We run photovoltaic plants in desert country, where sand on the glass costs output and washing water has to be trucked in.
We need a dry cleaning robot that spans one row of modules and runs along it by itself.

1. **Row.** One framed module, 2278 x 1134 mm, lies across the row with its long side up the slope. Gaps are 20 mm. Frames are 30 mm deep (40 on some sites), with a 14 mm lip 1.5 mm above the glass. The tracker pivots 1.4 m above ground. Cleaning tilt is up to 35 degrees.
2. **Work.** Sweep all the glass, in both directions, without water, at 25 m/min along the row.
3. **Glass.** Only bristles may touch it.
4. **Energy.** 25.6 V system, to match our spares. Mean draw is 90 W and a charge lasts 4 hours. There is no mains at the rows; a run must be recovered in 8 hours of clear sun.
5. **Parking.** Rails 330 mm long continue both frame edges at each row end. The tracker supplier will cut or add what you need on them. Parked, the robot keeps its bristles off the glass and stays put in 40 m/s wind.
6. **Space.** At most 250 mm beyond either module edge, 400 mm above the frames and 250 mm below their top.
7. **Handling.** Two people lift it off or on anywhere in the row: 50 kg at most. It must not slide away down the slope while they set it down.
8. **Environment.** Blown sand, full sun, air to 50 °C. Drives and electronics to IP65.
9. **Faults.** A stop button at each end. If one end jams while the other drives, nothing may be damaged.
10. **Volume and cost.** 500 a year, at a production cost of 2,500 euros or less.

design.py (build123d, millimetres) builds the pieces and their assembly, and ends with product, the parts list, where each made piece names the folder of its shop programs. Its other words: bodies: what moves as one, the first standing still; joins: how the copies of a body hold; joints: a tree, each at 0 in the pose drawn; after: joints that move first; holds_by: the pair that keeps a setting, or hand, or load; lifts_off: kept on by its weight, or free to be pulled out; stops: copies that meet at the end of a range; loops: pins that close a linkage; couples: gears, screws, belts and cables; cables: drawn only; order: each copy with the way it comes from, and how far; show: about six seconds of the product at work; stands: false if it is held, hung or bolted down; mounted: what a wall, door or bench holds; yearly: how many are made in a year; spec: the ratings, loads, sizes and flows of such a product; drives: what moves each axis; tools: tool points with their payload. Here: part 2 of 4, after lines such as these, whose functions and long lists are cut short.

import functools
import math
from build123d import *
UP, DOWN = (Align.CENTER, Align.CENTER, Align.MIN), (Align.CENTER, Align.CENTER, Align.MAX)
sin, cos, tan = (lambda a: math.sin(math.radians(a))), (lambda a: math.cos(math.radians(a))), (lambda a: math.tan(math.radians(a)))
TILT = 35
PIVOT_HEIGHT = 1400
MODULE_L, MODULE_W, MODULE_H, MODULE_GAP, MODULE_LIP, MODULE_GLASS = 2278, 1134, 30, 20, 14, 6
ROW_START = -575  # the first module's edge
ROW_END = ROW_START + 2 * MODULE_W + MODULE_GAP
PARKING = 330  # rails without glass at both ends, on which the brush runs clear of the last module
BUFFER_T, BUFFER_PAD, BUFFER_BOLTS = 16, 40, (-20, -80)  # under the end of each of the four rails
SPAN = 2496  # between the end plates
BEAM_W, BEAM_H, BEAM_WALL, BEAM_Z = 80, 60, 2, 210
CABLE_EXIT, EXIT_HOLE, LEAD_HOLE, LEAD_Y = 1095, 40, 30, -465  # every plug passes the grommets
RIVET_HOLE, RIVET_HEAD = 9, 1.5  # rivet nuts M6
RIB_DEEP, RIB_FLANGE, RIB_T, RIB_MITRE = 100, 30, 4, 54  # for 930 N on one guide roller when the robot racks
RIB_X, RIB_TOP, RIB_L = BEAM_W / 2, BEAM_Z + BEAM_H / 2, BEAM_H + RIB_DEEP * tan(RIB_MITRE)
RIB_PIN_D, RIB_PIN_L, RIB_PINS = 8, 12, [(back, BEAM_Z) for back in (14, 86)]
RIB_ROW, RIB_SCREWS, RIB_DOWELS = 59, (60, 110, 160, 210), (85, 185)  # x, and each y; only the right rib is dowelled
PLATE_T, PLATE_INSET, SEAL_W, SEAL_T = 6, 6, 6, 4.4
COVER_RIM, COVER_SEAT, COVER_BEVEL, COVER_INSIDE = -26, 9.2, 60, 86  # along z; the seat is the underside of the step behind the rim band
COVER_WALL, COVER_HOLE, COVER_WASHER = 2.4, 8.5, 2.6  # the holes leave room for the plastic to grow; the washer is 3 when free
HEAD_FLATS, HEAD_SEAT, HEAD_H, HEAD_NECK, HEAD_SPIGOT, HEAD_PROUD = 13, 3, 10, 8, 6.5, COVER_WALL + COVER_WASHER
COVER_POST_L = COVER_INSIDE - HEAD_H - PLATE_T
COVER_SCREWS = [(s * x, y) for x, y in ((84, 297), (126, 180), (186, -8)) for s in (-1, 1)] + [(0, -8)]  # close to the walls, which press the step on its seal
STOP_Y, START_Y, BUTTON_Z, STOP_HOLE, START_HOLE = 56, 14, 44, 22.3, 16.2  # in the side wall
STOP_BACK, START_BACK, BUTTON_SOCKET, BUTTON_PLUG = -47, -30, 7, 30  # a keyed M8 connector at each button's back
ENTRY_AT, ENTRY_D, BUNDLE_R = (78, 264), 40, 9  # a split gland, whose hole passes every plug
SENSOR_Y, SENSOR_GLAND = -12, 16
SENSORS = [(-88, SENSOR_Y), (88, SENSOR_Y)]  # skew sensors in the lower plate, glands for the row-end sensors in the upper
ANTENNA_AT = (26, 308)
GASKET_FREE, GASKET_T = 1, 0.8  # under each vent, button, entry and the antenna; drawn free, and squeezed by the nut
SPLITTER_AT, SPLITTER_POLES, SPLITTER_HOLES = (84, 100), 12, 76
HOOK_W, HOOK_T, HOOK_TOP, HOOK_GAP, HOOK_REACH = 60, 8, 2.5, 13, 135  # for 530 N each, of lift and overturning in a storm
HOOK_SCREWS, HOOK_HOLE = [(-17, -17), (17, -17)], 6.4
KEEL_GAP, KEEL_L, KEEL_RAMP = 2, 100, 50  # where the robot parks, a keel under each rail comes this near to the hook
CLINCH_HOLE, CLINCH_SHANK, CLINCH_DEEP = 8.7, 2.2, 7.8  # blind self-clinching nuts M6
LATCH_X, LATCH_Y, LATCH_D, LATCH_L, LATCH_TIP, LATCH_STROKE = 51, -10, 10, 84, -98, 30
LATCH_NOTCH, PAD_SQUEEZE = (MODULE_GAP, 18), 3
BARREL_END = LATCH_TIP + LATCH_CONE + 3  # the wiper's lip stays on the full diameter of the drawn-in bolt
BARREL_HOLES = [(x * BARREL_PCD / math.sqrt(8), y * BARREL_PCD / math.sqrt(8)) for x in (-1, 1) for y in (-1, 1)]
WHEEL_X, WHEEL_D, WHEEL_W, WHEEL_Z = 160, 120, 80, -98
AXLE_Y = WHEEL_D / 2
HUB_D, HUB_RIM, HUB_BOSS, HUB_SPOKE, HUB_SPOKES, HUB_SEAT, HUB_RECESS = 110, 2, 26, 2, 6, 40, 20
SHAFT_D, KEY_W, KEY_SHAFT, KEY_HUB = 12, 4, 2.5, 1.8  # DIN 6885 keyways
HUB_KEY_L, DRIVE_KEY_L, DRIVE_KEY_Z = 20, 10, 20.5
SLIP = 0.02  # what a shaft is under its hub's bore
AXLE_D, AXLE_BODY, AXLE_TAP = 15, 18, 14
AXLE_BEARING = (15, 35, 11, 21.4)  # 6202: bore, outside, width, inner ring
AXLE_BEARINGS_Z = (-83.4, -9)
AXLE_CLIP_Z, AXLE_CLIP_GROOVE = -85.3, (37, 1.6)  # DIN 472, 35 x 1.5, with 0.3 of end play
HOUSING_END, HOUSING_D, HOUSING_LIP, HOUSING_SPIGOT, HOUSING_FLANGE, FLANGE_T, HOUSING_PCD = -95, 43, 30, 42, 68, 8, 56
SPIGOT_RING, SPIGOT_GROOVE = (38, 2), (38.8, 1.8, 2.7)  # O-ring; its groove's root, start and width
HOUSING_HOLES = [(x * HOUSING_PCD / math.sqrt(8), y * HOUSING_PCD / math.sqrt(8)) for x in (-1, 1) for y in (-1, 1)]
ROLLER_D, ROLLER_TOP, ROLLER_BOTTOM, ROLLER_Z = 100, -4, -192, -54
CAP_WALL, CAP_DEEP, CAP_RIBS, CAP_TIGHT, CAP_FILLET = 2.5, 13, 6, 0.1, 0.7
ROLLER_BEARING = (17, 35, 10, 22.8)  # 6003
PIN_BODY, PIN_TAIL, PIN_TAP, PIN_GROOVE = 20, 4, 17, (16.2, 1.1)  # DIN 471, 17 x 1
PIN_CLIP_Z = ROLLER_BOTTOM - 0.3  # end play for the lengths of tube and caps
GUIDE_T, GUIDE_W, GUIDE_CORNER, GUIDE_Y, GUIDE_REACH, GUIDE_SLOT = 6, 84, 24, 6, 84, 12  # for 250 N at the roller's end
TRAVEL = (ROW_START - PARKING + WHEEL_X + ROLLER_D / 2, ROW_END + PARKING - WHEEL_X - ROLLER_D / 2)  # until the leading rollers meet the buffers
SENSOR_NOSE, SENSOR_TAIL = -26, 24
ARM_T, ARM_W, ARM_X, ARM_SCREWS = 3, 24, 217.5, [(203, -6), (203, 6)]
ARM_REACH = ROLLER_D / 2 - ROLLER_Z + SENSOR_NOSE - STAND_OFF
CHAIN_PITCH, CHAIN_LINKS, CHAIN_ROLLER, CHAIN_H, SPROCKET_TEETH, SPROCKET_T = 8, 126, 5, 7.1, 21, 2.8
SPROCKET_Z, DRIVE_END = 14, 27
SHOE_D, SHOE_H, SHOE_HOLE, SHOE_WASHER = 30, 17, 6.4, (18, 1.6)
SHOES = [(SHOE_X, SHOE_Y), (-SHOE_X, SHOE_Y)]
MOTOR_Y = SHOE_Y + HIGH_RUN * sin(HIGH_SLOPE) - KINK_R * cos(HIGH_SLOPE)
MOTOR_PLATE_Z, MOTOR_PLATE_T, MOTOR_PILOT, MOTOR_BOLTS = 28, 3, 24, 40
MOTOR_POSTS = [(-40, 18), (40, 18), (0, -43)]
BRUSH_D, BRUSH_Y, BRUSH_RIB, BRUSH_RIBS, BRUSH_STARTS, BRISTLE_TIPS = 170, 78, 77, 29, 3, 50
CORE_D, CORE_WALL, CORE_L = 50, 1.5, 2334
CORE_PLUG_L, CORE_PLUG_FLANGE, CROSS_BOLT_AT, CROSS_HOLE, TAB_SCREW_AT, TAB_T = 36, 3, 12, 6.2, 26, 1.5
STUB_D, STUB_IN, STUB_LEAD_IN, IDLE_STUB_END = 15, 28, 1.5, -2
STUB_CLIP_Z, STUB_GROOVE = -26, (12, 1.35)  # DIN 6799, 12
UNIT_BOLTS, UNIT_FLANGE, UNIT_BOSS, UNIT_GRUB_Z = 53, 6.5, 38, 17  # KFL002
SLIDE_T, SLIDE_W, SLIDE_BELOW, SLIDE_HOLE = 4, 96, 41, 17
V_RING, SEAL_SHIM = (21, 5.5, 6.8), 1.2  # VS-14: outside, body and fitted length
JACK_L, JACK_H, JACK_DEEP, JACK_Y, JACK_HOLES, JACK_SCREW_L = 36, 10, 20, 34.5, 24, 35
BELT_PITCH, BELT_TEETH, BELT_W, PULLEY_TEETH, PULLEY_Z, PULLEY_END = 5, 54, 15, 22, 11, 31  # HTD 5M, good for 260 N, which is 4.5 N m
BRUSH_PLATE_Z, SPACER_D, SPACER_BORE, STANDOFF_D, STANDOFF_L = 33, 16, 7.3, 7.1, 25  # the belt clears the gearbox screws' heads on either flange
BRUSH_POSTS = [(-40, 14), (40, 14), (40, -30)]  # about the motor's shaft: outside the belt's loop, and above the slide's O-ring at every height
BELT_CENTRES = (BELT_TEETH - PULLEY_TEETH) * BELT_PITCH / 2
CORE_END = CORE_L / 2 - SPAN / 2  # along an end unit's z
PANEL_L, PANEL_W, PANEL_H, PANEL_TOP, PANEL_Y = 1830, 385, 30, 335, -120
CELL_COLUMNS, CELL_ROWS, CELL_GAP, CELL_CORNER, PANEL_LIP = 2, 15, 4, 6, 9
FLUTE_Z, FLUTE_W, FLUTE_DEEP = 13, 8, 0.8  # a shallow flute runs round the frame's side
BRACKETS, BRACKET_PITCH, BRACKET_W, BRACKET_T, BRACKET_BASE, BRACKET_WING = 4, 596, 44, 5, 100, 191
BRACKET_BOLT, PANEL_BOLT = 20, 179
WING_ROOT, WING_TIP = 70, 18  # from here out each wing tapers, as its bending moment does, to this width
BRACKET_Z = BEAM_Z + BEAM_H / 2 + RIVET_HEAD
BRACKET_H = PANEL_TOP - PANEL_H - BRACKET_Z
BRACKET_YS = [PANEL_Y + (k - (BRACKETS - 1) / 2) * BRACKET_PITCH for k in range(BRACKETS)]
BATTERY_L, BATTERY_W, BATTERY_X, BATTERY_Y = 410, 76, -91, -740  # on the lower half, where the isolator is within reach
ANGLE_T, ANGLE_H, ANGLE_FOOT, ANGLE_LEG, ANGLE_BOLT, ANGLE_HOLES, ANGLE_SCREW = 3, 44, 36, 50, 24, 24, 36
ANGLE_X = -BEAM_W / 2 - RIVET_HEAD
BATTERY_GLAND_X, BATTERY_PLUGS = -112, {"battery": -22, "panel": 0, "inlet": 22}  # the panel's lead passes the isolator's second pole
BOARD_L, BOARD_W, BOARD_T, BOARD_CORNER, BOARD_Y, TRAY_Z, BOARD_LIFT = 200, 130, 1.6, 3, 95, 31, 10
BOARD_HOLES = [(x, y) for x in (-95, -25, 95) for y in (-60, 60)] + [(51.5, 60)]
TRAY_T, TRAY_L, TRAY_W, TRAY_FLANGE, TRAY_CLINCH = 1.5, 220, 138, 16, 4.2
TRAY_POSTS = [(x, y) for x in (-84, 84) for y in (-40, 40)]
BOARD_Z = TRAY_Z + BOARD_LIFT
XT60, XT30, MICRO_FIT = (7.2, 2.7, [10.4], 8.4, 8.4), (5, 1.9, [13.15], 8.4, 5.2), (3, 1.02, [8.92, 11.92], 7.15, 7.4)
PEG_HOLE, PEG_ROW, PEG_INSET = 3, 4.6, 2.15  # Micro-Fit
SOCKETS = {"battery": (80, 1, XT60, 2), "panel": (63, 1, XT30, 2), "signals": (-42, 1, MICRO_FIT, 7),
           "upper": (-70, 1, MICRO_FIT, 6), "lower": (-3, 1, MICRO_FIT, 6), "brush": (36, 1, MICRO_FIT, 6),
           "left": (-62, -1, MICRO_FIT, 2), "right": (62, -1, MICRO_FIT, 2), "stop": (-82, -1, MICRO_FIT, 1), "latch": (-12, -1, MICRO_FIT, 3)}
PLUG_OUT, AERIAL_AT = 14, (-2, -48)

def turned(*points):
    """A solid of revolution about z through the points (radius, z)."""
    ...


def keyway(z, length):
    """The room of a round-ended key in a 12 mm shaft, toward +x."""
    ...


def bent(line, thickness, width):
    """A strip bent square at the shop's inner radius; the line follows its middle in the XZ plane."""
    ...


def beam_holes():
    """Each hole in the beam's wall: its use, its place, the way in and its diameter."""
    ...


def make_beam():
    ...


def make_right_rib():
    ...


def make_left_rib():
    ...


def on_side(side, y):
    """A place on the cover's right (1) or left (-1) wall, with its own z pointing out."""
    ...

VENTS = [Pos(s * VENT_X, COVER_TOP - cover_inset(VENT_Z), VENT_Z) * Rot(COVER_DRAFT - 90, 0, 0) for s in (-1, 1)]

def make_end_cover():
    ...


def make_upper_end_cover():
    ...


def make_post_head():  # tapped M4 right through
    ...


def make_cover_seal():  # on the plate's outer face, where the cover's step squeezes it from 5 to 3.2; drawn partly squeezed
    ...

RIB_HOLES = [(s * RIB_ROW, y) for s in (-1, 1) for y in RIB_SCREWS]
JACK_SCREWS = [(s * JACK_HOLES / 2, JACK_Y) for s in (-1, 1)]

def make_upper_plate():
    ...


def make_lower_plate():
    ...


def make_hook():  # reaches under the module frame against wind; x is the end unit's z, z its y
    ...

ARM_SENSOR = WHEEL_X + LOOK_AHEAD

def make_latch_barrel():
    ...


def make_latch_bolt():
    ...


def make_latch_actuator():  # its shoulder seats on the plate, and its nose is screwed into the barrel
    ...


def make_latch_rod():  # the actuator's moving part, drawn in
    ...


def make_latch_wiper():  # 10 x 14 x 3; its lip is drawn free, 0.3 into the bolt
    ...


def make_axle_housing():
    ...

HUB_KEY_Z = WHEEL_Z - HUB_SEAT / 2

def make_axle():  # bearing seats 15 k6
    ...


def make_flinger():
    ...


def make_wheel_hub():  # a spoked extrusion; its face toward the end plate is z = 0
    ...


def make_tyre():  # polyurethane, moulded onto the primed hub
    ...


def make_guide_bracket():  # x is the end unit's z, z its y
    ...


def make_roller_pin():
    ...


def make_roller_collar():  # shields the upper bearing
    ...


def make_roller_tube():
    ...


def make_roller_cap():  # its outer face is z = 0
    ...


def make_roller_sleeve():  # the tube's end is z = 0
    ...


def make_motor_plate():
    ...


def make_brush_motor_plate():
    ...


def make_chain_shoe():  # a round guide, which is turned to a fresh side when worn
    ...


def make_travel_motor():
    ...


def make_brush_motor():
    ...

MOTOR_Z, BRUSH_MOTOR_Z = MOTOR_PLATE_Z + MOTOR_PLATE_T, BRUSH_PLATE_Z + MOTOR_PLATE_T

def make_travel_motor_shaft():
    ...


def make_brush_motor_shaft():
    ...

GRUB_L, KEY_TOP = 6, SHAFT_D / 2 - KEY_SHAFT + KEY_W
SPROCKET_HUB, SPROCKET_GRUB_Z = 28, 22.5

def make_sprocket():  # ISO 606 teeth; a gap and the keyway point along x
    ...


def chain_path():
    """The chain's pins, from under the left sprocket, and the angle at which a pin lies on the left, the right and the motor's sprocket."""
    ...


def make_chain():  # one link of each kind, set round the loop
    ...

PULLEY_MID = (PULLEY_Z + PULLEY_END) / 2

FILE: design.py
def make_jack_block():  # its screw carries the bearing unit while the brush is set, 1 a turn
    with BuildPart() as block:
        Box(JACK_L, JACK_H, JACK_DEEP, align=DOWN)
        with GridLocations(JACK_HOLES, 0, 2, 1):
            Hole(2.25)
        with Locations(Plane((0, 0, -JACK_DEEP / 2), z_dir=(0, 1, 0))):
            Hole(3)
    return block.part


def make_unit_housing():  # self-aligning flanged unit: its back is z = 0
    with BuildPart() as housing:
        with BuildSketch():
            Circle(21)
            with GridLocations(UNIT_BOLTS, 0, 2, 1):
                Circle(7)
            make_hull()
            with GridLocations(UNIT_BOLTS, 0, 2, 1):
                Circle(3.5, mode=Mode.SUBTRACT)
        extrude(amount=UNIT_FLANGE)
        Cylinder(UNIT_BOSS / 2, 13, align=UP)
        Hole(14.5)
        with Locations((0, 0, 7)):
            Sphere(16.02, mode=Mode.SUBTRACT)
    return housing.part


def make_unit_outer_ring():
    with BuildPart() as ring:
        with Locations((0, 0, 7)):
            Sphere(16)
            Cylinder(17, 9, mode=Mode.INTERSECT)
        Hole(10.05)
        with Locations((0, 0, 7)):
            Cylinder(12.05, 3.1, mode=Mode.SUBTRACT)  # the balls' track
    return ring.part


def make_unit_inner_ring():
    with BuildPart() as ring:
        add(turned((STUB_D / 2, 2), (10, 2), (10, 5.5), (12, 5.5), (12, 8.5), (10, 8.5), (10, 13.5), (12, 13.5), (12, 20.5), (STUB_D / 2, 20.5)))
        with Locations(Plane((0, 0, UNIT_GRUB_Z), z_dir=(1, 0, 0))):
            Cylinder(2, 13, align=UP, mode=Mode.SUBTRACT)
    return ring.part


def radial(angle, r, z):
    """A place on a cylinder about z, with its own z pointing out."""
    return Rot(0, 0, angle) * Pos(r, 0, z) * Rot(0, 90, 0)


TAB_ANGLES = [k * 360 / BRUSH_STARTS for k in range(BRUSH_STARTS)]


def make_brush_core():
    with BuildPart() as core:
        Cylinder(CORE_D / 2, CORE_L)
        Hole(CORE_D / 2 - CORE_WALL)
        for end in (-1, 1):
            with Locations(radial(90, 0, end * (CORE_L / 2 - CROSS_BOLT_AT))):
                Cylinder(CROSS_HOLE / 2, CORE_D + 2, mode=Mode.SUBTRACT)
            with Locations(*[radial(a, CORE_D / 2, end * (CORE_L / 2 - TAB_SCREW_AT)) for a in TAB_ANGLES]):
                Hole(2.75, 2 * CORE_WALL)
    return core.part


CORE_PLUG_R = CORE_D / 2 - CORE_WALL - 0.08


def make_core_plug():  # the core ends at z = 0
    r, bore = CORE_PLUG_R, STUB_D / 2
    with BuildPart() as plug:
        add(turned((bore, -CORE_PLUG_L), (r - 1, -CORE_PLUG_L), (r, -CORE_PLUG_L + 1), (r, 0), (CORE_D / 2, 0), (CORE_D / 2, CORE_PLUG_FLANGE),
                   (bore + 0.5, CORE_PLUG_FLANGE), (bore, CORE_PLUG_FLANGE - 0.5)))
        with Locations(radial(90, 0, -CROSS_BOLT_AT)):
            Cylinder(CROSS_HOLE / 2, CORE_D, mode=Mode.SUBTRACT)
        with Locations(*[radial(a, r, -TAB_SCREW_AT) for a in TAB_ANGLES]):
            Hole(2.5, r - 3)
    return plug.part


STUB_START, STUB_R = CORE_END - STUB_IN, (STUB_D - SLIP) / 2
STUB_NOSE = [(0, STUB_START), (STUB_R - STUB_LEAD_IN, STUB_START), (STUB_R, STUB_START + 2 * STUB_LEAD_IN)]


def make_drive_stub():
    end = (SHAFT_D - SLIP) / 2
    with BuildPart() as stub:
        add(turned(*STUB_NOSE, (STUB_R, PULLEY_Z - 0.4), (STUB_R - 0.4, PULLEY_Z), (end, PULLEY_Z), (end, PULLEY_END - 0.5), (end - 0.5, PULLEY_END), (0, PULLEY_END)))
        add(keyway(DRIVE_KEY_Z, DRIVE_KEY_L), mode=Mode.SUBTRACT)
        with Locations(radial(90, 0, CORE_END - CROSS_BOLT_AT)):
            Cylinder(CROSS_HOLE / 2, CORE_D, mode=Mode.SUBTRACT)
    return stub.part


def make_idle_stub():  # floats in its bearing; when the brush is changed it slides 52 into the core, until its clip stops it
    root, clip = STUB_GROOVE[0] / 2, STUB_CLIP_Z + STUB_GROOVE[1]
    with BuildPart() as stub:
        add(turned(*STUB_NOSE, (STUB_R, STUB_CLIP_Z), (root, STUB_CLIP_Z), (root, clip), (STUB_R, clip),
                   (STUB_R, IDLE_STUB_END - 1), (STUB_R - 1, IDLE_STUB_END), (0, IDLE_STUB_END)))
        with Locations(radial(90, 0, CORE_END - CROSS_BOLT_AT)):
            Cylinder(CROSS_HOLE / 2, CORE_D, mode=Mode.SUBTRACT)
    return stub.part


def make_bristle_strip():  # a left-handed coil of metal-backed bristles, with a tab at each end
    root, lead, half = CORE_D / 2 + 0.05, BRUSH_RIB * BRUSH_STARTS, BRUSH_RIB * BRUSH_RIBS / 2
    with BuildPart(mode=Mode.PRIVATE) as third:
        with BuildSketch(Plane.XZ):
            with BuildLine():  # the bristles leave their backing side by side and splay toward their tips
                left, right = [TangentArc((root, 3 * s), (BRUSH_D / 2, s * BRISTLE_TIPS / 2), tangent=(1, 0)) for s in (-1, 1)]
                Line(left @ 0, right @ 0)
                Line(left @ 1, right @ 1)
            make_face()
        sweep(path=Edge.make_helix(lead, BRUSH_RIB, root, lefthand=True), is_frenet=True)
    places = [Pos(0, 0, k * BRUSH_RIB - half) * Rot(0, 0, -k * 360 / BRUSH_STARTS) for k in range(BRUSH_RIBS)]
    caps = third.faces().filter_by(GeomType.PLANE).sort_by(Axis.Z)
    flanks = [face for face in third.faces() if face not in caps]
    coil = Solid(Shell([caps[0].moved(places[0]), caps[-1].moved(places[-1]), *[face.moved(place) for place in places for face in flanks]]))
    with BuildPart(mode=Mode.PRIVATE) as tab:
        with BuildSketch(Plane.YZ.offset(CORE_D / 2)):
            with Locations((0, half - 3)):
                Rectangle(12, CORE_L / 2 - TAB_SCREW_AT - half + 10, align=(Align.CENTER, Align.MIN))
            with Locations((0, CORE_L / 2 - TAB_SCREW_AT)):
                Circle(2.75, mode=Mode.SUBTRACT)
        extrude(amount=TAB_T)
    with BuildPart() as strip:
        add(coil)
        with Locations(Rot(180, 0, 0), Rot(0, 0, -BRUSH_RIBS * 360 / BRUSH_STARTS)):
            add(tab.part)
    return strip.part


# ================================================================ Charging panel, battery and controller

def both_sides(*half):
    return [(-x, z) for x, z in half[::-1]] + list(half)


BRACKET_LEG, BRACKET_TOP = (BRACKET_BASE - BRACKET_T) / 2, BRACKET_H - BRACKET_T / 2
BRACKET_LINE = both_sides((BRACKET_LEG, BRACKET_T / 2), (BRACKET_LEG, BRACKET_TOP), (BRACKET_WING, BRACKET_TOP))
ANGLE_LINE = [(ANGLE_T / 2, ANGLE_LEG), (ANGLE_T / 2, ANGLE_T / 2), (ANGLE_FOOT, ANGLE_T / 2)]
TRAY_LINE = both_sides(((TRAY_L - TRAY_T) / 2, TRAY_T / 2), ((TRAY_L - TRAY_T) / 2, TRAY_FLANGE))


def make_panel_bracket():
    with BuildPart() as bracket:
        add(bent(BRACKET_LINE, BRACKET_T, BRACKET_W))
        with BuildSketch():
            Polygon((WING_ROOT, BRACKET_W / 2), (BRACKET_WING, WING_TIP / 2), (BRACKET_WING, BRACKET_W / 2), align=None)
            mirror(about=Plane.XZ)
            mirror(about=Plane.YZ)
        extrude(amount=BRACKET_H, dir=(0, 0, 1), mode=Mode.SUBTRACT)
        with Locations(*[(s * x, 0) for x in (BRACKET_BOLT, PANEL_BOLT) for s in (-1, 1)]):
            Hole(3.3)
    return bracket.part


PANEL_NUTS = [(s * PANEL_BOLT, y - PANEL_Y) for y in BRACKET_YS for s in (-1, 1)]
GLASS_T, BACKING_T, GLASS_TOP = 2, 1, PANEL_H - 1.5  # thin toughened glass on EVA and a backsheet
GLASS_INSET = 3.5  # bedded in silicone, 1.5 clear of the frame's wall


def module_frame(width, length, high, lip, flange, glass):
    """An extruded frame with a lip over the glass and a flange at its back, z = 0."""
    with BuildPart() as frame:
        Box(width, length, high, align=UP)
        Box(width - 2 * flange, length - 2 * flange, 2, align=UP, mode=Mode.SUBTRACT)
        with Locations((0, 0, 2)):
            Box(width - 2 * lip, length - 2 * lip, high, align=UP, mode=Mode.SUBTRACT)
            Box(width - 4, length - 4, high - glass - 5.5, align=UP, mode=Mode.SUBTRACT)
        with Locations((0, 0, high - 1.5)):
            Box(width - 4, length - 4, glass, align=DOWN, mode=Mode.SUBTRACT)
    return frame.part


def make_panel_frame():
    with BuildPart() as frame:
        add(module_frame(PANEL_W, PANEL_L, PANEL_H, PANEL_LIP, 24, GLASS_T + BACKING_T))
        with BuildSketch(Plane.XY.offset(FLUTE_Z)):
            Rectangle(PANEL_W, PANEL_L)
            Rectangle(PANEL_W - 2 * FLUTE_DEEP, PANEL_L - 2 * FLUTE_DEEP, mode=Mode.SUBTRACT)
        extrude(amount=FLUTE_W / 2, both=True, mode=Mode.SUBTRACT)
        with Locations(*PANEL_NUTS):  # threaded inserts
            Cylinder(5, 12, align=UP)
            Cylinder(3, 12, align=UP, mode=Mode.SUBTRACT)
    return frame.part


def make_panel_cells():  # laminated under the glass, drawn on its face
    across, along = (PANEL_W - 2 * PANEL_LIP - 2) / CELL_COLUMNS, (PANEL_L - 2 * PANEL_LIP - 8) / CELL_ROWS
    with BuildPart() as cells:
        with BuildSketch(Plane.XY.offset(GLASS_TOP)) as wafers:
            with GridLocations(across, along, CELL_COLUMNS, CELL_ROWS):
                Rectangle(across - CELL_GAP, along - CELL_GAP)
            chamfer(wafers.vertices(), CELL_CORNER)
        extrude(amount=0.5)
    return cells.part


def make_panel_glass():  # the white backsheet shows through it between the cells
    with BuildPart() as glass:
        with Locations((0, 0, GLASS_TOP)):
            Box(PANEL_W - 2 * GLASS_INSET, PANEL_L - 2 * GLASS_INSET, GLASS_T, align=DOWN)
    return glass.part


def make_panel_backing():
    with BuildPart() as backing:
        with Locations((0, 0, GLASS_TOP - GLASS_T)):
            Box(PANEL_W - 2 * GLASS_INSET, PANEL_L - 2 * GLASS_INSET, BACKING_T, align=DOWN)
    return backing.part


def make_junction_box():
    with BuildPart() as box:
        with BuildSketch():
            RectangleRounded(60, 70, 5)
        extrude(amount=-18)
        with Locations(Plane((0, -35, -10), z_dir=(0, -1, 0))):
            Cylinder(5, 10, align=UP)
    return box.part


def make_battery_bracket():  # the foot lies on the beam's side, z = 0; the leg on the battery's end, x = 0
    with BuildPart() as bracket:
        add(bent(ANGLE_LINE, ANGLE_T, ANGLE_H))
        with Locations(*[(ANGLE_BOLT, s * ANGLE_HOLES / 2, ANGLE_T) for s in (-1, 1)]):
            Hole(3.3, ANGLE_T)
        with Locations(*[Plane((ANGLE_T, s * ANGLE_HOLES / 2, ANGLE_SCREW), z_dir=(1, 0, 0)) for s in (-1, 1)]):
            Hole(3.3, ANGLE_T)
    return bracket.part


BATTERY_NUTS = [(ANGLE_X - ANGLE_SCREW - BATTERY_X, end, s * ANGLE_HOLES / 2) for end in (-1, 1) for s in (-1, 1)]
ISOLATOR_AT = (BATTERY_GLAND_X - BATTERY_X, BATTERY_L / 2, 0)


def make_battery():
    with BuildPart() as case:
        with BuildSketch(Plane.XZ):
            RectangleRounded(BATTERY_W, BATTERY_W, 8)
        extrude(amount=BATTERY_L / 2, both=True)
        chamfer(case.faces().filter_by(Axis.Y).edges(), 1.5)
        with Locations(*[Plane((x, end * BATTERY_L / 2, z), z_dir=(0, end, 0)) for x, end, z in BATTERY_NUTS]):
            Hole(3, 11)
        with Locations(*[Plane((BATTERY_GLAND_X - BATTERY_X, -BATTERY_L / 2, z), z_dir=(0, -1, 0)) for z in BATTERY_PLUGS.values()]):
            Cylinder(8, PLUG_OUT, align=UP)  # the leads' keyed plugs
        with Locations(Plane(ISOLATOR_AT, z_dir=(0, 1, 0))):
            Hole(8, 10)
    return case.part


def make_isolator():  # a two-pole rotary switch in the battery's case, which breaks battery and panel together
    with BuildPart() as knob:
        Cylinder(14, 8, align=UP)
        Cylinder(8, 8, align=DOWN)
        with BuildSketch():
            SlotOverall(28, 7, rotation=90)
        extrude(amount=16)
    return knob.part


def make_board_tray():  # shields the board from the chain
    with BuildPart() as tray:
        add(bent(TRAY_LINE, TRAY_T, TRAY_W))
        with Locations(*TRAY_POSTS):
            Hole(2.25)
        with Locations(*BOARD_HOLES):
            Hole(TRAY_CLINCH / 2)  # for the clinch standoffs
    return tray.part


def socket_holes(name):
    """Each hole for a socket's pins and pegs: along the edge, back from it, and its diameter."""
    *_, series, count = SOCKETS[name]
    pitch, d, rows, *_ = series
    half = (count - 1) * pitch / 2
    pegs = [] if series != MICRO_FIT else [0] if count < 4 else [PEG_INSET - half, half - PEG_INSET]
    return [(k * pitch - half, back, d) for back in rows for k in range(count)] + [(x, PEG_ROW, PEG_HOLE) for x in pegs]


def make_controller_board():
    with BuildPart() as board:
        with BuildSketch():
            RectangleRounded(BOARD_L, BOARD_W, BOARD_CORNER)
            with Locations(*BOARD_HOLES):
                Circle(1.6, mode=Mode.SUBTRACT)
            for name, (x, edge, *_) in SOCKETS.items():
                for along, back, d in socket_holes(name):
                    with Locations((x + along, edge * (BOARD_W / 2 - back))):
                        Circle(d / 2, mode=Mode.SUBTRACT)
        extrude(amount=BOARD_T)
    return board.part


def make_socket(name):  # a keyed right-angle socket with its plug; the board's edge is y = 0
    *_, (pitch, _, rows, margin, high), count = SOCKETS[name]
    wide = (count - 1) * pitch + margin
    with BuildPart() as socket:
        Box(wide, rows[-1] + 1, high, align=(Align.CENTER, Align.MAX, Align.MIN))
        with Locations((0, 0, 0.6)):
            Box(wide - 1.2, PLUG_OUT, high - 1.2, align=(Align.CENTER, Align.MIN, Align.MIN))
        with Locations((0, 2, high - 0.6)):
            Box(3.5, 12, 2, align=UP)  # latch
    return socket.part


def make_splitter():  # spring terminals for the lower end's signals
    with BuildPart() as block:
        with BuildSketch():
            RectangleRounded(24, SPLITTER_HOLES + 10, 2)
            with GridLocations(0, SPLITTER_HOLES, 1, 2):
                Circle(2.2, mode=Mode.SUBTRACT)
        extrude(amount=4)
        Box(24, SPLITTER_HOLES - 10, 16, align=UP)
        with Locations((0, 0, 16)):
            with GridLocations(7, 5, 3, SPLITTER_POLES):
                Hole(1.2, 3)
    return block.part


def make_sensor():  # an M12 x 1 barrel
    return turned((0, SENSOR_NOSE), (5.4, SENSOR_NOSE), (6, SENSOR_NOSE + 0.6), (6, SENSOR_TAIL - 8), (4.5, SENSOR_TAIL - 7), (4.5, SENSOR_TAIL), (0, SENSOR_TAIL))


def make_end_sensor():  # the same barrel, whose lead leaves sideways
    with BuildPart() as sensor:
        add(make_sensor())
        with Locations(Plane((0, 0, SENSOR_TAIL - 3.5), z_dir=(0, 1, 0))):
            Cylinder(2.5, 5.4, align=UP)
    return sensor.part


def make_antenna():  # a stub on a bulkhead socket
    with BuildPart() as antenna:
        add(turned((0, -48), (3.5, -48), (5, -45), (6, -8), (7, -8), (7, 0), (3, 0), (3, 14), (0, 14)))
    return antenna.part


def make_stop_body():
    with BuildPart() as body:
        add(turned((0, -13), (11, -13), (11, 0), (14.75, 0), (14.75, 10), (13.75, 11), (9.2, 11), (9.2, 5), (0, 5)))
        with Locations((0, 0, -13)):
            Box(10, 20, -13 - STOP_BACK, align=DOWN)  # contact block
        with Locations((0, 0, STOP_BACK)):
            add(shank(8, BUTTON_SOCKET))
    return body.part


def make_stop_head():
    with BuildPart() as head:
        with Locations((0, 0, 20)):
            Cylinder(20, 19, align=UP)
        fillet(head.edges().group_by(Axis.Z)[-1], 9)
        with Locations((0, 0, 10)):
            Cylinder(9.15, 10, align=UP)
    return head.part


def make_start_body():  # the controller waits three seconds before it runs
    with BuildPart() as body:
        add(turned((0, START_BACK), (7, START_BACK), (7, -15), (8, -15), (8, 0), (9, 0), (9, 1.2), (8.2, 2), (6, 2), (6, -4), (0, -4)))
        with Locations((0, 0, START_BACK)):
            add(shank(8, BUTTON_SOCKET))
    return body.part


def make_button_plug():  # M8 to IEC 61076-2-104, moulded onto its lead; its ring ends on z = 0
    floor = -BUTTON_SOCKET - 1
    return turned((0, floor), (4, floor), (4, 0), (5, 0), (5, -10), (4.5, -10), (4.5, 8 - BUTTON_PLUG), (2.5, -BUTTON_PLUG), (0, -BUTTON_PLUG))


def make_start_head():  # raised, so that a gloved finger finds it; it has a stroke of 2
    return turned((0, -2), (5.95, -2), (5.95, 5), (5.45, 5.5), (0, 5.5))


# ================================================================ Standard parts

def hexagon(flats, z0, z1):
    with BuildPart() as prism:
        with BuildSketch(Plane.XY.offset(z0)):
            RegularPolygon(flats / 2, 6, major_radius=False)
        extrude(amount=z1 - z0)
    return prism.part


def shank(d, length):
    return turned((0, -length), (0.4 * d, -length), (d / 2, 0.1 * d - length), (d / 2, 0), (0, 0))


def make_cap_screw(d, length):  # ISO 4762
    head, key = {4: (7, 3), 5: (8.5, 4), 6: (10, 5)}[d]
    with BuildPart() as screw:
        add([shank(d, length), turned((0, 0), (head / 2, 0), (head / 2, 0.9 * d), (0.45 * head, d), (0, d))])
        add(hexagon(key, 0.45 * d, d), mode=Mode.SUBTRACT)
    return screw.part


def make_button_screw(d, length):  # ISO 7380
    head, key = {3: (5.7, 2), 4: (7.6, 2.5), 5: (9.5, 3), 6: (10.5, 4)}[d]
    high = 0.55 * d
    with BuildPart() as screw:
        with BuildSketch(Plane.XZ):
            with BuildLine():
                Polyline((0.62 * key, high), (0, high), (0, 0), (head / 2, 0), (head / 2, 0.15 * high))
                RadiusArc((head / 2, 0.15 * high), (0.62 * key, high), -0.55 * head)
            make_face()
        revolve(axis=Axis.Z)
        add(shank(d, length))
        add(hexagon(key, 0.35 * high, high), mode=Mode.SUBTRACT)
    return screw.part


def make_hex_bolt(d, length):  # ISO 4017
    flats, high = {6: (10, 4), 8: (13, 5.3)}[d]
    with BuildPart() as bolt:
        add([shank(d, length), hexagon(flats, 0, high)])
    return bolt.part


def make_washer_bolt():  # ISO 10644, M6 x 20, with a captive washer of 1.6
    with BuildPart() as bolt:
        add([shank(6, 18.4), hexagon(10, 0, 5.6)])
        Cylinder(6, 1.6, align=UP)
    return bolt.part


def flanged_hexagon():  # of M8 bolts and nuts
    with BuildPart() as head:
        add([hexagon(13, 0, 8), turned((0, 0), (9, 0), (9, 1.2), (6.4, 2.3), (0, 2.3))])
    return head.part


def make_flange_bolt():  # DIN 6921, M8 x 16
    with BuildPart() as bolt:
        add([shank(8, 16), flanged_hexagon()])
    return bolt.part


def make_flange_nut():  # DIN 6923, M8
    with BuildPart() as nut:
        add(flanged_hexagon())
        Hole(4)
    return nut.part


def make_collar_screw():  # ISO 7380-2, M4 x 8
    with BuildPart() as screw:
        add(make_button_screw(4, 8))
        Cylinder(4.7, 0.7, align=UP)
    return screw.part


def make_set_screw(d, length):  # ISO 4026
    with BuildPart() as screw:
        add(shank(d, length))
        add(hexagon(d / 2, -0.4 * length, 0), mode=Mode.SUBTRACT)
    return screw.part


def make_nut(d, flats, high):
    with BuildPart() as nut:
        add(hexagon(flats, 0, high))
        Hole(d / 2)
    return nut.part


def make_lock_nut():  # ISO 7040, M6
    with BuildPart() as nut:
        add([make_nut(6, 10, 5.2), turned((3, 5.2), (4.7, 5.2), (4, 7), (3, 7))])
    return nut.part


def make_ring(bore, outside, high):
    return turned((bore / 2, 0), (outside / 2, 0), (outside / 2, high), (bore / 2, high))


def make_blind_nut():  # self-clinching, closed at its far end
    floor = CLINCH_DEEP - CLINCH_SHANK + 1
    return turned((3, -CLINCH_SHANK), (CLINCH_HOLE / 2, -CLINCH_SHANK), (CLINCH_HOLE / 2, 0), (5.5, 0), (5.5, 4), (4, 4), (4, floor + 1.2), (0, floor + 1.2), (0, floor), (3, floor))


def make_post(d, flats, length):  # a male-female hexagon standoff
    with BuildPart() as post:
        add([hexagon(flats, 0, length), shank(d, PLATE_T)])
        with Locations((0, 0, length)):
            Hole(d / 2, 12)
    return post.part


def make_cover_post():  # a hexagon standoff with a stud at each end
    with BuildPart() as post:
        add(hexagon(7, 0, COVER_POST_L))
        with Locations(Pos(0, 0, 0), Pos(0, 0, COVER_POST_L) * Rot(180, 0, 0)):
            add(shank(4, PLATE_T))
    return post.part


def make_rivet_nut():
    return turned((3, -14), (4.45, -14), (4.45, 0), (6.5, 0), (6.5, RIVET_HEAD), (3.6, RIVET_HEAD), (3.6, -7.5), (3, -7.5))


def make_spring_pin():  # ISO 8752, as fitted, about its middle
    r, half, wall, taper = RIB_PIN_D / 2, RIB_PIN_L / 2, 1.5, 1.8
    with BuildPart() as pin:
        add(turned((r - wall, -half), (r - wall / 2, -half), (r, taper - half), (r, half - taper), (r - wall / 2, half), (r - wall, half)))
        Box(RIB_PIN_D, 1, RIB_PIN_L, align=(Align.MIN, Align.CENTER, Align.CENTER), mode=Mode.SUBTRACT)
    return pin.part


def make_dowel():  # ISO 2338, 5 x 10
    return turned((0, 0), (2, 0), (2.5, 0.5), (2.5, 9.5), (2, 10), (0, 10))


def make_key(length):  # DIN 6885 A, lying in its keyway
    return keyway(0, length)


def make_inner_ring(bore, outside, width, ring):
    return make_ring(bore, ring, width)


def make_outer_ring(bore, outside, width, ring):
    r, seal = ring / 2 + 0.05, outside / 2 - 0.15 * (outside - bore)
    return turned((r, 0.3), (seal, 0.3), (seal, 0), (outside / 2, 0), (outside / 2, width), (seal, width), (seal, width - 0.3), (r, width - 0.3))


def make_bore_circlip():  # DIN 472, 35 x 1.5
    with BuildPart() as clip:
        with BuildSketch():
            with Locations((0, -0.7)):
                Circle(AXLE_CLIP_GROOVE[0] / 2 + 2)
                Circle(15.8, mode=Mode.SUBTRACT)
            with Locations((-5.5, -15), (5.5, -15)):
                Circle(2.8)
                Circle(1.25, mode=Mode.SUBTRACT)
            Circle(AXLE_CLIP_GROOVE[0] / 2, mode=Mode.INTERSECT)
            Rectangle(6.8, 30, align=(Align.CENTER, Align.MAX), mode=Mode.SUBTRACT)
        extrude(amount=1.5)
    return clip.part


def make_shaft_circlip():  # DIN 471, 17 x 1
    with BuildPart() as clip:
        with BuildSketch():
            with Locations((0, 0.45)):
                Circle(9.95)
            with Locations((-4, -9.3), (4, -9.3)):
                Circle(2)
                Circle(0.85, mode=Mode.SUBTRACT)
            Circle(PIN_GROOVE[0] / 2, mode=Mode.SUBTRACT)
            Rectangle(4.4, 14, align=(Align.CENTER, Align.MAX), mode=Mode.SUBTRACT)
        extrude(amount=1)
    return clip.part


def make_stub_clip():  # DIN 6799, 12
    with BuildPart() as clip:
        with BuildSketch():
            Circle(11.5)
            Circle(STUB_GROOVE[0] / 2, mode=Mode.SUBTRACT)
            Rectangle(12, 10.2, align=(Align.MIN, Align.CENTER), mode=Mode.SUBTRACT)
        extrude(amount=1.3)
    return clip.part


def make_spigot_ring():  # squeezed by 20% in the plate's bore
    with BuildPart() as ring:
        Torus(sum(SPIGOT_RING) / 2, SPIGOT_RING[1] / 2)
    return ring.part


def make_stub_seal():  # a V-ring: it turns with the stub, and its lip runs on the slide's flat back, z = 0, so it needs no centring
    r, out, body, length = STUB_R - 0.1, V_RING[0] / 2, *V_RING[1:]
    return turned((r, -length), (r + 1.5, -length), (out, body - length - 2), (out, body - length - 1), (r + 1.2, body - length - 0.6), (out, -0.4), (out - 0.4, 0.1), (r, body - length))


def make_shaft_seal():  # 15 x 35 x 7 with a dust lip
    r, out = AXLE_D / 2, AXLE_BEARING[1] / 2 + 0.06
    return turned((r + 1.5, 0), (out - 0.7, 0), (out, 0.7), (out, 6.3), (out - 0.7, 7), (out - 2.4, 7), (out - 2.4, 2), (r + 2.2, 2), (r + 2.4, 6.5), (r + 1.5, 6.5),
                  (r, 5), (r + 1.4, 2), (r, 0.7), (r, 0.3))


def make_grommet(hole, bore, outside):  # its tapered lip snaps behind the beam's wall
    h, b, o = hole / 2, bore / 2, outside / 2
    return turned((b, -BEAM_WALL - 3), (h - 0.5, -BEAM_WALL - 3), (h + 0.8, -BEAM_WALL), (h, -BEAM_WALL), (h, 0), (o, 0), (o, 1), (o - 1, 2), (b + 0.5, 2), (b, 1.5))


def make_blind_grommet():  # shuts the idle slide's hole once the stub is in
    h = SLIDE_HOLE / 2
    return turned((0, -SLIDE_T - 2), (h - 0.5, -SLIDE_T - 2), (h + 0.4, -SLIDE_T), (h, -SLIDE_T), (h, 0), (h + 3, 0), (h + 3, 1), (h + 2, 2), (0, 2))


# Each cable of the beam: its diameter, its angle in the bundle, its height in the beam, and how far out it runs in the upper housing
LANES = {"signals": (7, -54, 208, 70), "lower": (7, 18, 198, 59), "brush": (7, 90, 187, 42), "battery": (9, 162, 196, 47), "panel": (7, 234, 208, 54)}


def in_bundle(name):
    return BUNDLE_R * cos(LANES[name][1]), BUNDLE_R * sin(LANES[name][1])


def split_gland(d, thread, flats, high, bores):
    """Two halves close round a slit insert with these bores (x, y, diameter); drawn as one"""
    with BuildPart() as gland:
        add([turned((0, -thread), (d / 2 - 1, -thread), (d / 2, 1 - thread), (d / 2, high - 3), (d / 2 - 3, high), (0, high)),
             hexagon(flats, 0, 5), hexagon(flats, 7, high - 5)])
        for x, y, bore in bores:
            with Locations((x, y)):
                Hole(bore / 2 + 0.1)
    return gland.part


def make_gland():  # M16 x 1.5
    return split_gland(SENSOR_GLAND, 8, 20, 20, [(0, 0, 4)])


def make_entry(names, side):  # M40 x 1.5
    return split_gland(ENTRY_D, 14, 46, 26, [(side * in_bundle(name)[0], in_bundle(name)[1], LANES[name][0]) for name in names])


def make_breather():  # M6 x 0.75, with a membrane under its cap
    with BuildPart() as breather:
        add([shank(6, 7), hexagon(10, 0, 2), turned((0, 2), (4.8, 2), (4.8, 4), (4, 5), (0, 5))])
    return breather.part


# ================================================================ What the robot works on

SIDE_PLAY = SPAN + 2 * ROLLER_Z - ROLLER_D - MODULE_L
MODULE_Y = SIDE_PLAY / 2  # the robot hangs on its upper rollers
MODULE_XS = [ROW_START + MODULE_W / 2 + k * (MODULE_W + MODULE_GAP) for k in range(2)]
ROW_EDGE = MODULE_Y + MODULE_L / 2
ROW_CORNERS = [(x, end, side) for side in (1, -1) for x, end in ((ROW_START - PARKING, -1), (ROW_END + PARKING, 1))]
RAIL_YS = {side: MODULE_Y + side * (MODULE_L - MODULE_LIP) / 2 for side in (1, -1)}
BERTHS = [(x + end * PAD_SQUEEZE, y) for x, end in zip(TRAVEL, (-1, 1)) for y in RAIL_YS.values()]  # where the drives press the robot to a stand
BUFFER_NUTS = [(x + end * back, RAIL_YS[side]) for x, end, side in ROW_CORNERS for back in BUFFER_BOLTS]


def make_module_glass():
    with BuildPart() as glass:
        Box(MODULE_W - 2 * GLASS_INSET, MODULE_L - 2 * GLASS_INSET, MODULE_GLASS, align=DOWN)
    return glass.part

def make_module_row():  # two module frames and the parking rails, on the tracker's rails, torque tube and post
    tube_z, post_x = -MODULE_H - 100, ROW_START - 90
    with BuildPart() as row:
        with Locations(*[(x, MODULE_Y, -MODULE_H) for x in MODULE_XS]):
            add(module_frame(MODULE_W, MODULE_L, MODULE_H, MODULE_LIP, 30, MODULE_GLASS))
        with Locations(*[(x - end * PARKING / 2, RAIL_YS[side], 0) for x, end, side in ROW_CORNERS]):
            Box(PARKING, MODULE_LIP, MODULE_H, align=DOWN)
        with BuildSketch(*[Plane((x, y, -MODULE_H), x_dir=(1, 0, 0), z_dir=(0, 1, 0)) for x, y in BERTHS]):
            Polygon(*both_sides((KEEL_L / 2 + KEEL_RAMP, 0), (KEEL_L / 2, HOOK_GAP - KEEL_GAP)), align=None)
        extrude(amount=MODULE_LIP / 2, both=True)
        with Locations(*[(x + LATCH_X, y) for x, y in BERTHS]):
            Box(LATCH_NOTCH[0], MODULE_LIP, LATCH_NOTCH[1], align=DOWN, mode=Mode.SUBTRACT)
        with Locations(((post_x - 90 + ROW_END) / 2, MODULE_Y, tube_z)):
            Box(ROW_END - post_x + 90, 120, 120)
        with Locations(*[(x, MODULE_Y, -MODULE_H) for x in (ROW_START + 30, sum(MODULE_XS) / 2, ROW_END - 30)]):
            Box(60, 900, 40, align=DOWN)
        with Locations(Location((post_x, MODULE_Y, tube_z), (-TILT, 0, 0))):
            Box(100, 150, PIVOT_HEIGHT + MODULE_Y * sin(TILT) + tube_z * cos(TILT), align=DOWN)
        with Locations(*[(x, y, -MODULE_H) for x, y in BUFFER_NUTS]):
            Cylinder(4, 18, align=UP, mode=Mode.SUBTRACT)
    return row.part


PAD_Y = (ROLLER_D + SIDE_PLAY) / 2


def make_buffer():  # under a rail, whose outer corner is the origin
    tail, tip = BUFFER_BOLTS[1] - 20, PAD_Y + BUFFER_PAD / 2
    with BuildPart() as buffer:
        with BuildSketch():
            Polygon((tail, -24), (BUFFER_PAD + 16, -24), (BUFFER_PAD + 16, tip), (BUFFER_PAD, tip), (BUFFER_PAD, 0), (tail, 0), align=None)
            with Locations(*[(x, -MODULE_LIP / 2) for x in BUFFER_BOLTS]):
                Circle(4.25, mode=Mode.SUBTRACT)
        extrude(amount=BUFFER_T / 2, both=True)
    return buffer.part


def make_buffer_pad():  # meets a leading guide roller; a pair stops the robot from full speed within 10
    with BuildPart() as pad:
        with Locations((BUFFER_PAD / 2, PAD_Y)):
            Box(BUFFER_PAD, BUFFER_PAD, BUFFER_T)
    return pad.part


# ================================================================ Where everything goes

ROBOT = Pos(0, 0, PIVOT_HEIGHT) * Rot(TILT, 0, 0)
UPPER = ROBOT * Location(Plane((0, SPAN / 2, 0), x_dir=(-1, 0, 0), z_dir=(0, 1, 0)))
LOWER = ROBOT * Location(Plane((0, -SPAN / 2, 0), x_dir=(1, 0, 0), z_dir=(0, -1, 0)))
ENDS = [UPPER, LOWER]
FLIP = Rot(180, 0, 0)
PROFILE = Location(Plane((0, 0, 0), x_dir=(0, 0, 1), z_dir=(0, 1, 0)))  # a bent piece on an end plate
PHASES = chain_path()[1]
CORNERS = [end * Pos(x, 0, 0) for end in ENDS for x in (-WHEEL_X, WHEEL_X)]
HOUSINGS = [corner * Pos(0, AXLE_Y, 0) for corner in CORNERS]
AXLES = [housing * Rot(0, 0, PHASES[k % 2]) for k, housing in enumerate(HOUSINGS)]
ROLLERS = [corner * Pos(0, 0, ROLLER_Z) * Rot(-90, 0, 0) for corner in CORNERS]
MOTORS = [UPPER * Pos(0, MOTOR_Y, 0), LOWER * Pos(0, MOTOR_Y, 0), LOWER * Pos(0, BRUSH_Y + BELT_CENTRES, 0)]
OUTPUTS = [motor * Rot(0, 0, turn) for motor, turn in zip(MOTORS, (PHASES[2], PHASES[2], 180 / PULLEY_TEETH))]
SLIDES = [end * Pos(0, BRUSH_Y, 0) for end in ENDS]
BRUSH_TURN = Rot(0, 0, 180 / PULLEY_TEETH)
BRUSH = SLIDES[1] * BRUSH_TURN * Pos(0, 0, -SPAN / 2)
STUBS = [BRUSH * FLIP * Pos(0, 0, SPAN / 2), BRUSH * Pos(0, 0, SPAN / 2)]
SPROCKETS, PULLEYS = AXLES + OUTPUTS[:2], [STUBS[1], OUTPUTS[2]]
BEAM = ROBOT * Pos(0, 0, BEAM_Z)
BEAM_HOLES = [(use, BEAM * Location(Plane(at, z_dir=-Vector(way)))) for use, at, way, _ in beam_holes()]
PANEL = ROBOT * Pos(0, PANEL_Y, PANEL_TOP - PANEL_H)
BATTERY = ROBOT * Pos(BATTERY_X, BATTERY_Y, BEAM_Z) * FLIP  # its plugs point up the slope, its isolator down
ANGLES = [ROBOT * Location(Plane((ANGLE_X, BATTERY_Y + s * BATTERY_L / 2, BEAM_Z), x_dir=(0, s, 0), z_dir=(-1, 0, 0))) for s in (-1, 1)]
TRAY, BOARD = UPPER * Pos(0, BOARD_Y, TRAY_Z), UPPER * Pos(0, BOARD_Y, BOARD_Z)
SOCKET_AT = {name: BOARD * Pos(x, edge * BOARD_W / 2, BOARD_T) * Rot(0, 0, 90 - 90 * edge) for name, (x, edge, *_) in SOCKETS.items()}
STOP_SEATS, START_SEAT = [LOWER * on_side(1, STOP_Y), UPPER * on_side(-1, STOP_Y)], LOWER * on_side(1, START_Y)
ON_GASKET = Pos(0, 0, GASKET_T)
STOPS, START, ANTENNA = [seat * ON_GASKET for seat in STOP_SEATS], START_SEAT * ON_GASKET, UPPER * Pos(*ANTENNA_AT, -GASKET_T)
LATCHES = [UPPER * Pos(-LATCH_X, LATCH_Y), LOWER * Pos(LATCH_X, LATCH_Y)]
ARMS = [UPPER * Pos(0, SENSOR_Y) * Rot(0, 0, turn) for turn in (180, 0)]
MOTOR_PLATES = [motor * Pos(0, 0, z) for motor, z in zip(MOTORS, (MOTOR_PLATE_Z, MOTOR_PLATE_Z, BRUSH_PLATE_Z))]


def at(places, *spots):
    """Each spot (a point or a Location) at each of the places."""
    return [place * (spot if isinstance(spot, Location) else Pos(*spot)) for place in places for spot in spots]


def lifted(points, z):
    return [(x, y, z) for x, y in points]


def beam_places(use):
    return [place for kind, place in BEAM_HOLES if kind == use]


PLACES = {
    "Module glass": at([ROBOT], *[(x, MODULE_Y, -1.5) for x in MODULE_XS]),
    "Buffer": at([ROBOT], *[Location(Plane((x, MODULE_Y + side * MODULE_L / 2, -MODULE_H - BUFFER_T / 2), x_dir=(end, 0, 0), z_dir=(0, 0, end * side)))
                            for x, end, side in ROW_CORNERS]),
    "Buffer bolt": at([ROBOT], *[Pos(x, y, -MODULE_H - BUFFER_T) * FLIP for x, y in BUFFER_NUTS]),
    "Rib pin": at(beam_places("pin"), (0, 0, (RIB_T - BEAM_WALL) / 2)),
    "Rib nut": at(beam_places("bolt"), Pos(0, 0, -BEAM_WALL) * FLIP),
    "Frame bolt": at(beam_places("bolt"), (0, 0, RIB_T)),
    "Dowel": at(ENDS, *[(RIB_ROW, y, -RIB_T) for y in RIB_DOWELS]),
    "Plate screw": at(ENDS, *lifted(RIB_HOLES, PLATE_T)),
    "Plate nut": at(ENDS, *[Pos(x, y, -RIB_T) * FLIP for x, y in RIB_HOLES]),
    "Rivet nut": beam_places("rivet"),
    "Cover post": at(ENDS, *lifted(COVER_SCREWS, PLATE_T)),
    "Post head": at(ENDS, *lifted(COVER_SCREWS, COVER_INSIDE)),
    "Cover washer": at(ENDS, *lifted(COVER_SCREWS, COVER_INSIDE + COVER_WALL)),
    "Cover screw": at(ENDS, *lifted(COVER_SCREWS, COVER_INSIDE + HEAD_PROUD)),
    "Hook nut": at(ENDS, *lifted(HOOK_SCREWS, PLATE_T)),
    "Hook screw": at(ENDS, *[Pos(x, y, -HOOK_T) * FLIP for x, y in HOOK_SCREWS]),
    "Barrel screw": at(LATCHES, *lifted(BARREL_HOLES, PLATE_T)),
    "Arm screw": at(ARMS, *[Pos(x, y, -ARM_T) * FLIP for x, y in ARM_SCREWS]),
    "Block screw": at(ENDS, *[Pos(x, y, -JACK_DEEP) * FLIP for x, y in JACK_SCREWS]),
    "Jack screw": at(ENDS, Pos(0, BRUSH_Y - UNIT_BOSS / 2 - JACK_SCREW_L, -JACK_DEEP / 2) * Rot(90, 0, 0)),
    "Housing screw": at(HOUSINGS, *lifted(HOUSING_HOLES, PLATE_T)),
    "Axle bearing": at(HOUSINGS, *[(0, 0, z) for z in AXLE_BEARINGS_Z]),
    "Roller bearing": at(ROLLERS, (0, 0, ROLLER_TOP - ROLLER_BEARING[2]), (0, 0, ROLLER_BOTTOM)),
    "Roller cap": at(ROLLERS, Pos(0, 0, ROLLER_TOP) * FLIP, (0, 0, ROLLER_BOTTOM)),
    "Motor post": at(MOTORS[:2], *lifted(MOTOR_POSTS, PLATE_T)),
    "Slide standoff": at(MOTORS[2:], *lifted(BRUSH_POSTS, PLATE_T)),
    "Post screw": at(MOTOR_PLATES[:2], *lifted(MOTOR_POSTS, MOTOR_PLATE_T)) + at(MOTOR_PLATES[2:], *lifted(BRUSH_POSTS, MOTOR_PLATE_T)),
    "Gearbox screw": at(MOTOR_PLATES, *[Pos(x * MOTOR_BOLTS / 2, y * MOTOR_BOLTS / 2) * FLIP for x in (-1, 1) for y in (-1, 1)]),
    "Drive key": at(SPROCKETS + PULLEYS, (0, 0, DRIVE_KEY_Z)),
    "Hub set screw": at(SPROCKETS, radial(0, KEY_TOP + GRUB_L, SPROCKET_GRUB_Z)) + at(PULLEYS, radial(0, KEY_TOP + GRUB_L, PULLEY_MID)),
    "Slide nut": at(SLIDES, *[(s * UNIT_BOLTS / 2, 0, PLATE_T + SLIDE_T) for s in (-1, 1)]),
    "Slide bolt": at(SLIDES, *[Pos(s * UNIT_BOLTS / 2, 0, -UNIT_FLANGE) * FLIP for s in (-1, 1)]),
    "Cross bolt": at(STUBS, radial(90, CORE_D / 2, CORE_END - CROSS_BOLT_AT)),
    "Cross nut": at(STUBS, radial(270, CORE_D / 2, CORE_END - CROSS_BOLT_AT)),
    "Tab screw": at(STUBS, *[radial(a, CORE_D / 2 + TAB_T, CORE_END - TAB_SCREW_AT) for a in TAB_ANGLES]),
    "Panel bracket": at([ROBOT], *[(0, y, BRACKET_Z) for y in BRACKET_YS]),
    "Bracket screw": [place * Pos(0, 0, RIVET_HEAD + (BRACKET_T if n < 2 * BRACKETS else ANGLE_T)) for n, place in enumerate(beam_places("rivet"))],
    "Panel screw": at([PANEL], *[Pos(x, y, -BRACKET_T) * FLIP for x, y in PANEL_NUTS]),
    "Battery screw": at([BATTERY], *[Location(Plane((x, end * (BATTERY_L / 2 + ANGLE_T), z), z_dir=(0, end, 0))) for x, end, z in BATTERY_NUTS]),
    "Tray post": at([TRAY], *lifted(TRAY_POSTS, PLATE_T - TRAY_Z)),
    "Tray screw": at([TRAY], *lifted(TRAY_POSTS, TRAY_T)),
    "Board standoff": at([TRAY], *lifted(BOARD_HOLES, 0)),
    "Board screw": at([BOARD], *lifted(BOARD_HOLES, BOARD_T)),
    "Terminal screw": at([LOWER * Pos(*SPLITTER_AT)], *[(0, s * SPLITTER_HOLES / 2, PLATE_T + 4) for s in (-1, 1)]),
    "Sensor nut": at(ARMS, *[(ARM_SENSOR, 0, z - ARM_REACH) for z in (-ARM_T - 4, 0)]) + at([LOWER], *[(x, y, z) for x, y in SENSORS for z in (-4, PLATE_T)]),
    "Breather gasket": at(ENDS, *VENTS),
    "Breather": at(at(ENDS, *VENTS), ON_GASKET),
    "Breather nut": at(at(ENDS, *VENTS), Pos(0, 0, -COVER_WALL) * FLIP),
    "Stop button nut": at(STOP_SEATS, Pos(0, 0, -COVER_WALL) * FLIP),
    "Cable gland": at([UPPER], *[Pos(*p) * FLIP for p in SENSORS]),
    "Entry gasket": at(ENDS, Pos(*ENTRY_AT) * FLIP),
    "Entry nut": at(ENDS, (*ENTRY_AT, PLATE_T)),
}


def copies(shape, places):
    return [place * shape for place in places]


if __name__ == "__main__":
    assembly = Compound(children=[
        ROBOT * make_module_row(),  # Module row-1
        *copies(make_module_glass(), PLACES["Module glass"]),  # Module glass
        *copies(make_buffer(), PLACES["Buffer"]),  # Buffer
        *copies(make_buffer_pad(), PLACES["Buffer"]),  # Buffer pad
        *copies(make_hex_bolt(8, 30), PLACES["Buffer bolt"]),  # Buffer bolt
        BEAM * make_beam(),  # Beam-1
        *copies(make_spring_pin(), PLACES["Rib pin"]),  # Rib pin
        *copies(make_flange_nut(), PLACES["Rib nut"]),  # Rib nut
        *copies(make_right_rib(), at(ENDS, Pos(RIB_X, RIB_TOP) * FLIP)),  # Right rib
        *copies(make_left_rib(), at(ENDS, Pos(-RIB_X, RIB_TOP) * Rot(0, 180, 0))),  # Left rib
        *copies(make_dowel(), PLACES["Dowel"]),  # Dowel
        *copies(make_flange_bolt(), PLACES["Frame bolt"]),  # Frame bolt
        *copies(make_button_screw(6, 20), PLACES["Plate screw"]),  # Plate screw
        *copies(make_lock_nut(), PLACES["Plate nut"]),  # Plate nut
        *copies(make_rivet_nut(), PLACES["Rivet nut"]),  # Rivet nut
        *copies(make_grommet(EXIT_HOLE, 32, 47), beam_places("exit")),  # Exit grommet
        *copies(make_grommet(LEAD_HOLE, 24, 37), beam_places("lead")),  # Lead grommet
        UPPER * make_upper_plate(),  # Upper plate-1
        LOWER * make_lower_plate(),  # Lower plate-1
        LOWER * make_end_cover(),  # End cover-1
        UPPER * make_upper_end_cover(),  # Upper end cover-1
        *copies(make_cover_seal(), at(ENDS, (0, 0, PLATE_T))),  # Cover seal
        *copies(make_cover_post(), PLACES["Cover post"]),  # Cover post
        *copies(make_post_head(), PLACES["Post head"]),  # Post head
        *copies(make_ring(HEAD_SPIGOT + 0.2, 14, COVER_WASHER), PLACES["Cover washer"]),  # Cover washer
        *copies(make_collar_screw(), PLACES["Cover screw"]),  # Cover screw
        *copies(make_hook(), at(ENDS, PROFILE)),  # Hook
        *copies(make_blind_nut(), PLACES["Hook nut"]),  # Hook nut
        *copies(make_washer_bolt(), PLACES["Hook screw"]),  # Hook screw
        *copies(make_latch_barrel(), LATCHES),  # Latch barrel
        *copies(make_button_screw(5, 16), PLACES["Barrel screw"]),  # Barrel screw
        *copies(make_latch_wiper(), at(LATCHES, (0, 0, BARREL_END))),  # Latch wiper
        *copies(make_latch_bolt(), LATCHES),  # Latch bolt
        *copies(make_latch_actuator(), LATCHES),  # Latch actuator
        *copies(make_latch_rod(), LATCHES),  # Latch rod
        *copies(make_axle_housing(), HOUSINGS),  # Axle housing
        *copies(make_spigot_ring(), at(HOUSINGS, (0, 0, SPIGOT_GROOVE[1] + SPIGOT_GROOVE[2] / 2))),  # Spigot O-ring
        *copies(make_button_screw(5, 20), PLACES["Housing screw"]),  # Housing screw
        *copies(make_axle(), AXLES),  # Axle
        *copies(make_inner_ring(*AXLE_BEARING), PLACES["Axle bearing"]),  # Axle bearing inner
        *copies(make_outer_ring(*AXLE_BEARING), PLACES["Axle bearing"]),  # Axle bearing outer
        *copies(make_bore_circlip(), at(HOUSINGS, (0, 0, AXLE_CLIP_Z + 0.1))),  # Bore circlip
        *copies(make_shaft_seal(), at(HOUSINGS, (0, 0, HOUSING_END + 1))),  # Axle seal
        *copies(make_flinger(), at(AXLES, (0, 0, WHEEL_Z))),  # Dust flinger
        *copies(make_wheel_hub(), at(AXLES, (0, 0, WHEEL_Z))),  # Wheel hub
        *copies(make_tyre(), at(AXLES, (0, 0, WHEEL_Z))),  # Tyre
        *copies(make_key(HUB_KEY_L), at(AXLES, (0, 0, HUB_KEY_Z))),  # Wheel key
        *copies(make_ring(5.3, 18, 1.6), at(AXLES, Pos(0, 0, WHEEL_Z - HUB_SEAT) * FLIP)),  # Wheel washer
        *copies(make_cap_screw(5, 12), at(AXLES, Pos(0, 0, WHEEL_Z - HUB_SEAT - 1.6) * FLIP)),  # Wheel screw
        *copies(make_guide_bracket(), at(CORNERS, PROFILE)),  # Guide bracket
        *copies(make_roller_pin(), ROLLERS),  # Roller pin
        *copies(make_roller_collar(), at(ROLLERS, (0, 0, ROLLER_TOP))),  # Roller collar
        *copies(make_ring(8.4, 16, 1.6), at(ROLLERS, (0, 0, GUIDE_Y + GUIDE_T))),  # Pin washer
        *copies(make_hex_bolt(8, 20), at(ROLLERS, (0, 0, GUIDE_Y + GUIDE_T + 1.6))),  # Pin bolt
        *copies(make_shaft_circlip(), at(ROLLERS, (0, 0, PIN_CLIP_Z - 1.05))),  # Pin circlip
        *copies(make_inner_ring(*ROLLER_BEARING), PLACES["Roller bearing"]),  # Roller bearing inner
        *copies(make_outer_ring(*ROLLER_BEARING), PLACES["Roller bearing"]),  # Roller bearing outer
        *copies(make_roller_cap(), PLACES["Roller cap"]),  # Roller cap
        *copies(make_roller_tube(), at(ROLLERS, (0, 0, ROLLER_BOTTOM + CAP_WALL))),  # Roller tube
        *copies(make_roller_sleeve(), at(ROLLERS, (0, 0, ROLLER_BOTTOM + CAP_WALL))),  # Roller sleeve
        *copies(make_post(5, 8, MOTOR_PLATE_Z - PLATE_T), PLACES["Motor post"]),  # Motor post
        *copies(make_motor_plate(), MOTOR_PLATES[:2]),  # Motor plate
        MOTOR_PLATES[2] * make_brush_motor_plate(),  # Brush motor plate-1
        *copies(make_button_screw(5, 12), PLACES["Post screw"]),  # Post screw
        *copies(make_button_screw(5, 10), PLACES["Gearbox screw"]),  # Gearbox screw
        *copies(make_travel_motor(), at(MOTORS[:2], (0, 0, MOTOR_Z))),  # Travel motor
        *copies(make_travel_motor_shaft(), at(OUTPUTS[:2], (0, 0, MOTOR_Z))),  # Travel motor shaft
        MOTORS[2] * Pos(0, 0, BRUSH_MOTOR_Z) * make_brush_motor(),  # Brush motor-1
        OUTPUTS[2] * Pos(0, 0, BRUSH_MOTOR_Z) * make_brush_motor_shaft(),  # Brush motor shaft-1
        *copies(make_sprocket(), SPROCKETS),  # Sprocket
        *copies(make_key(DRIVE_KEY_L), PLACES["Drive key"]),  # Drive key
        *copies(make_set_screw(4, GRUB_L), PLACES["Hub set screw"]),  # Hub set screw
        *copies(make_chain(), at(ENDS, (0, 0, SPROCKET_Z + SPROCKET_T / 2))),  # Chain
        *copies(make_chain_shoe(), at(ENDS, *lifted(SHOES, PLATE_T))),  # Chain shoe
        *copies(make_ring(SHOE_HOLE, *SHOE_WASHER), at(ENDS, *lifted(SHOES, PLATE_T + SHOE_H))),  # Shoe washer
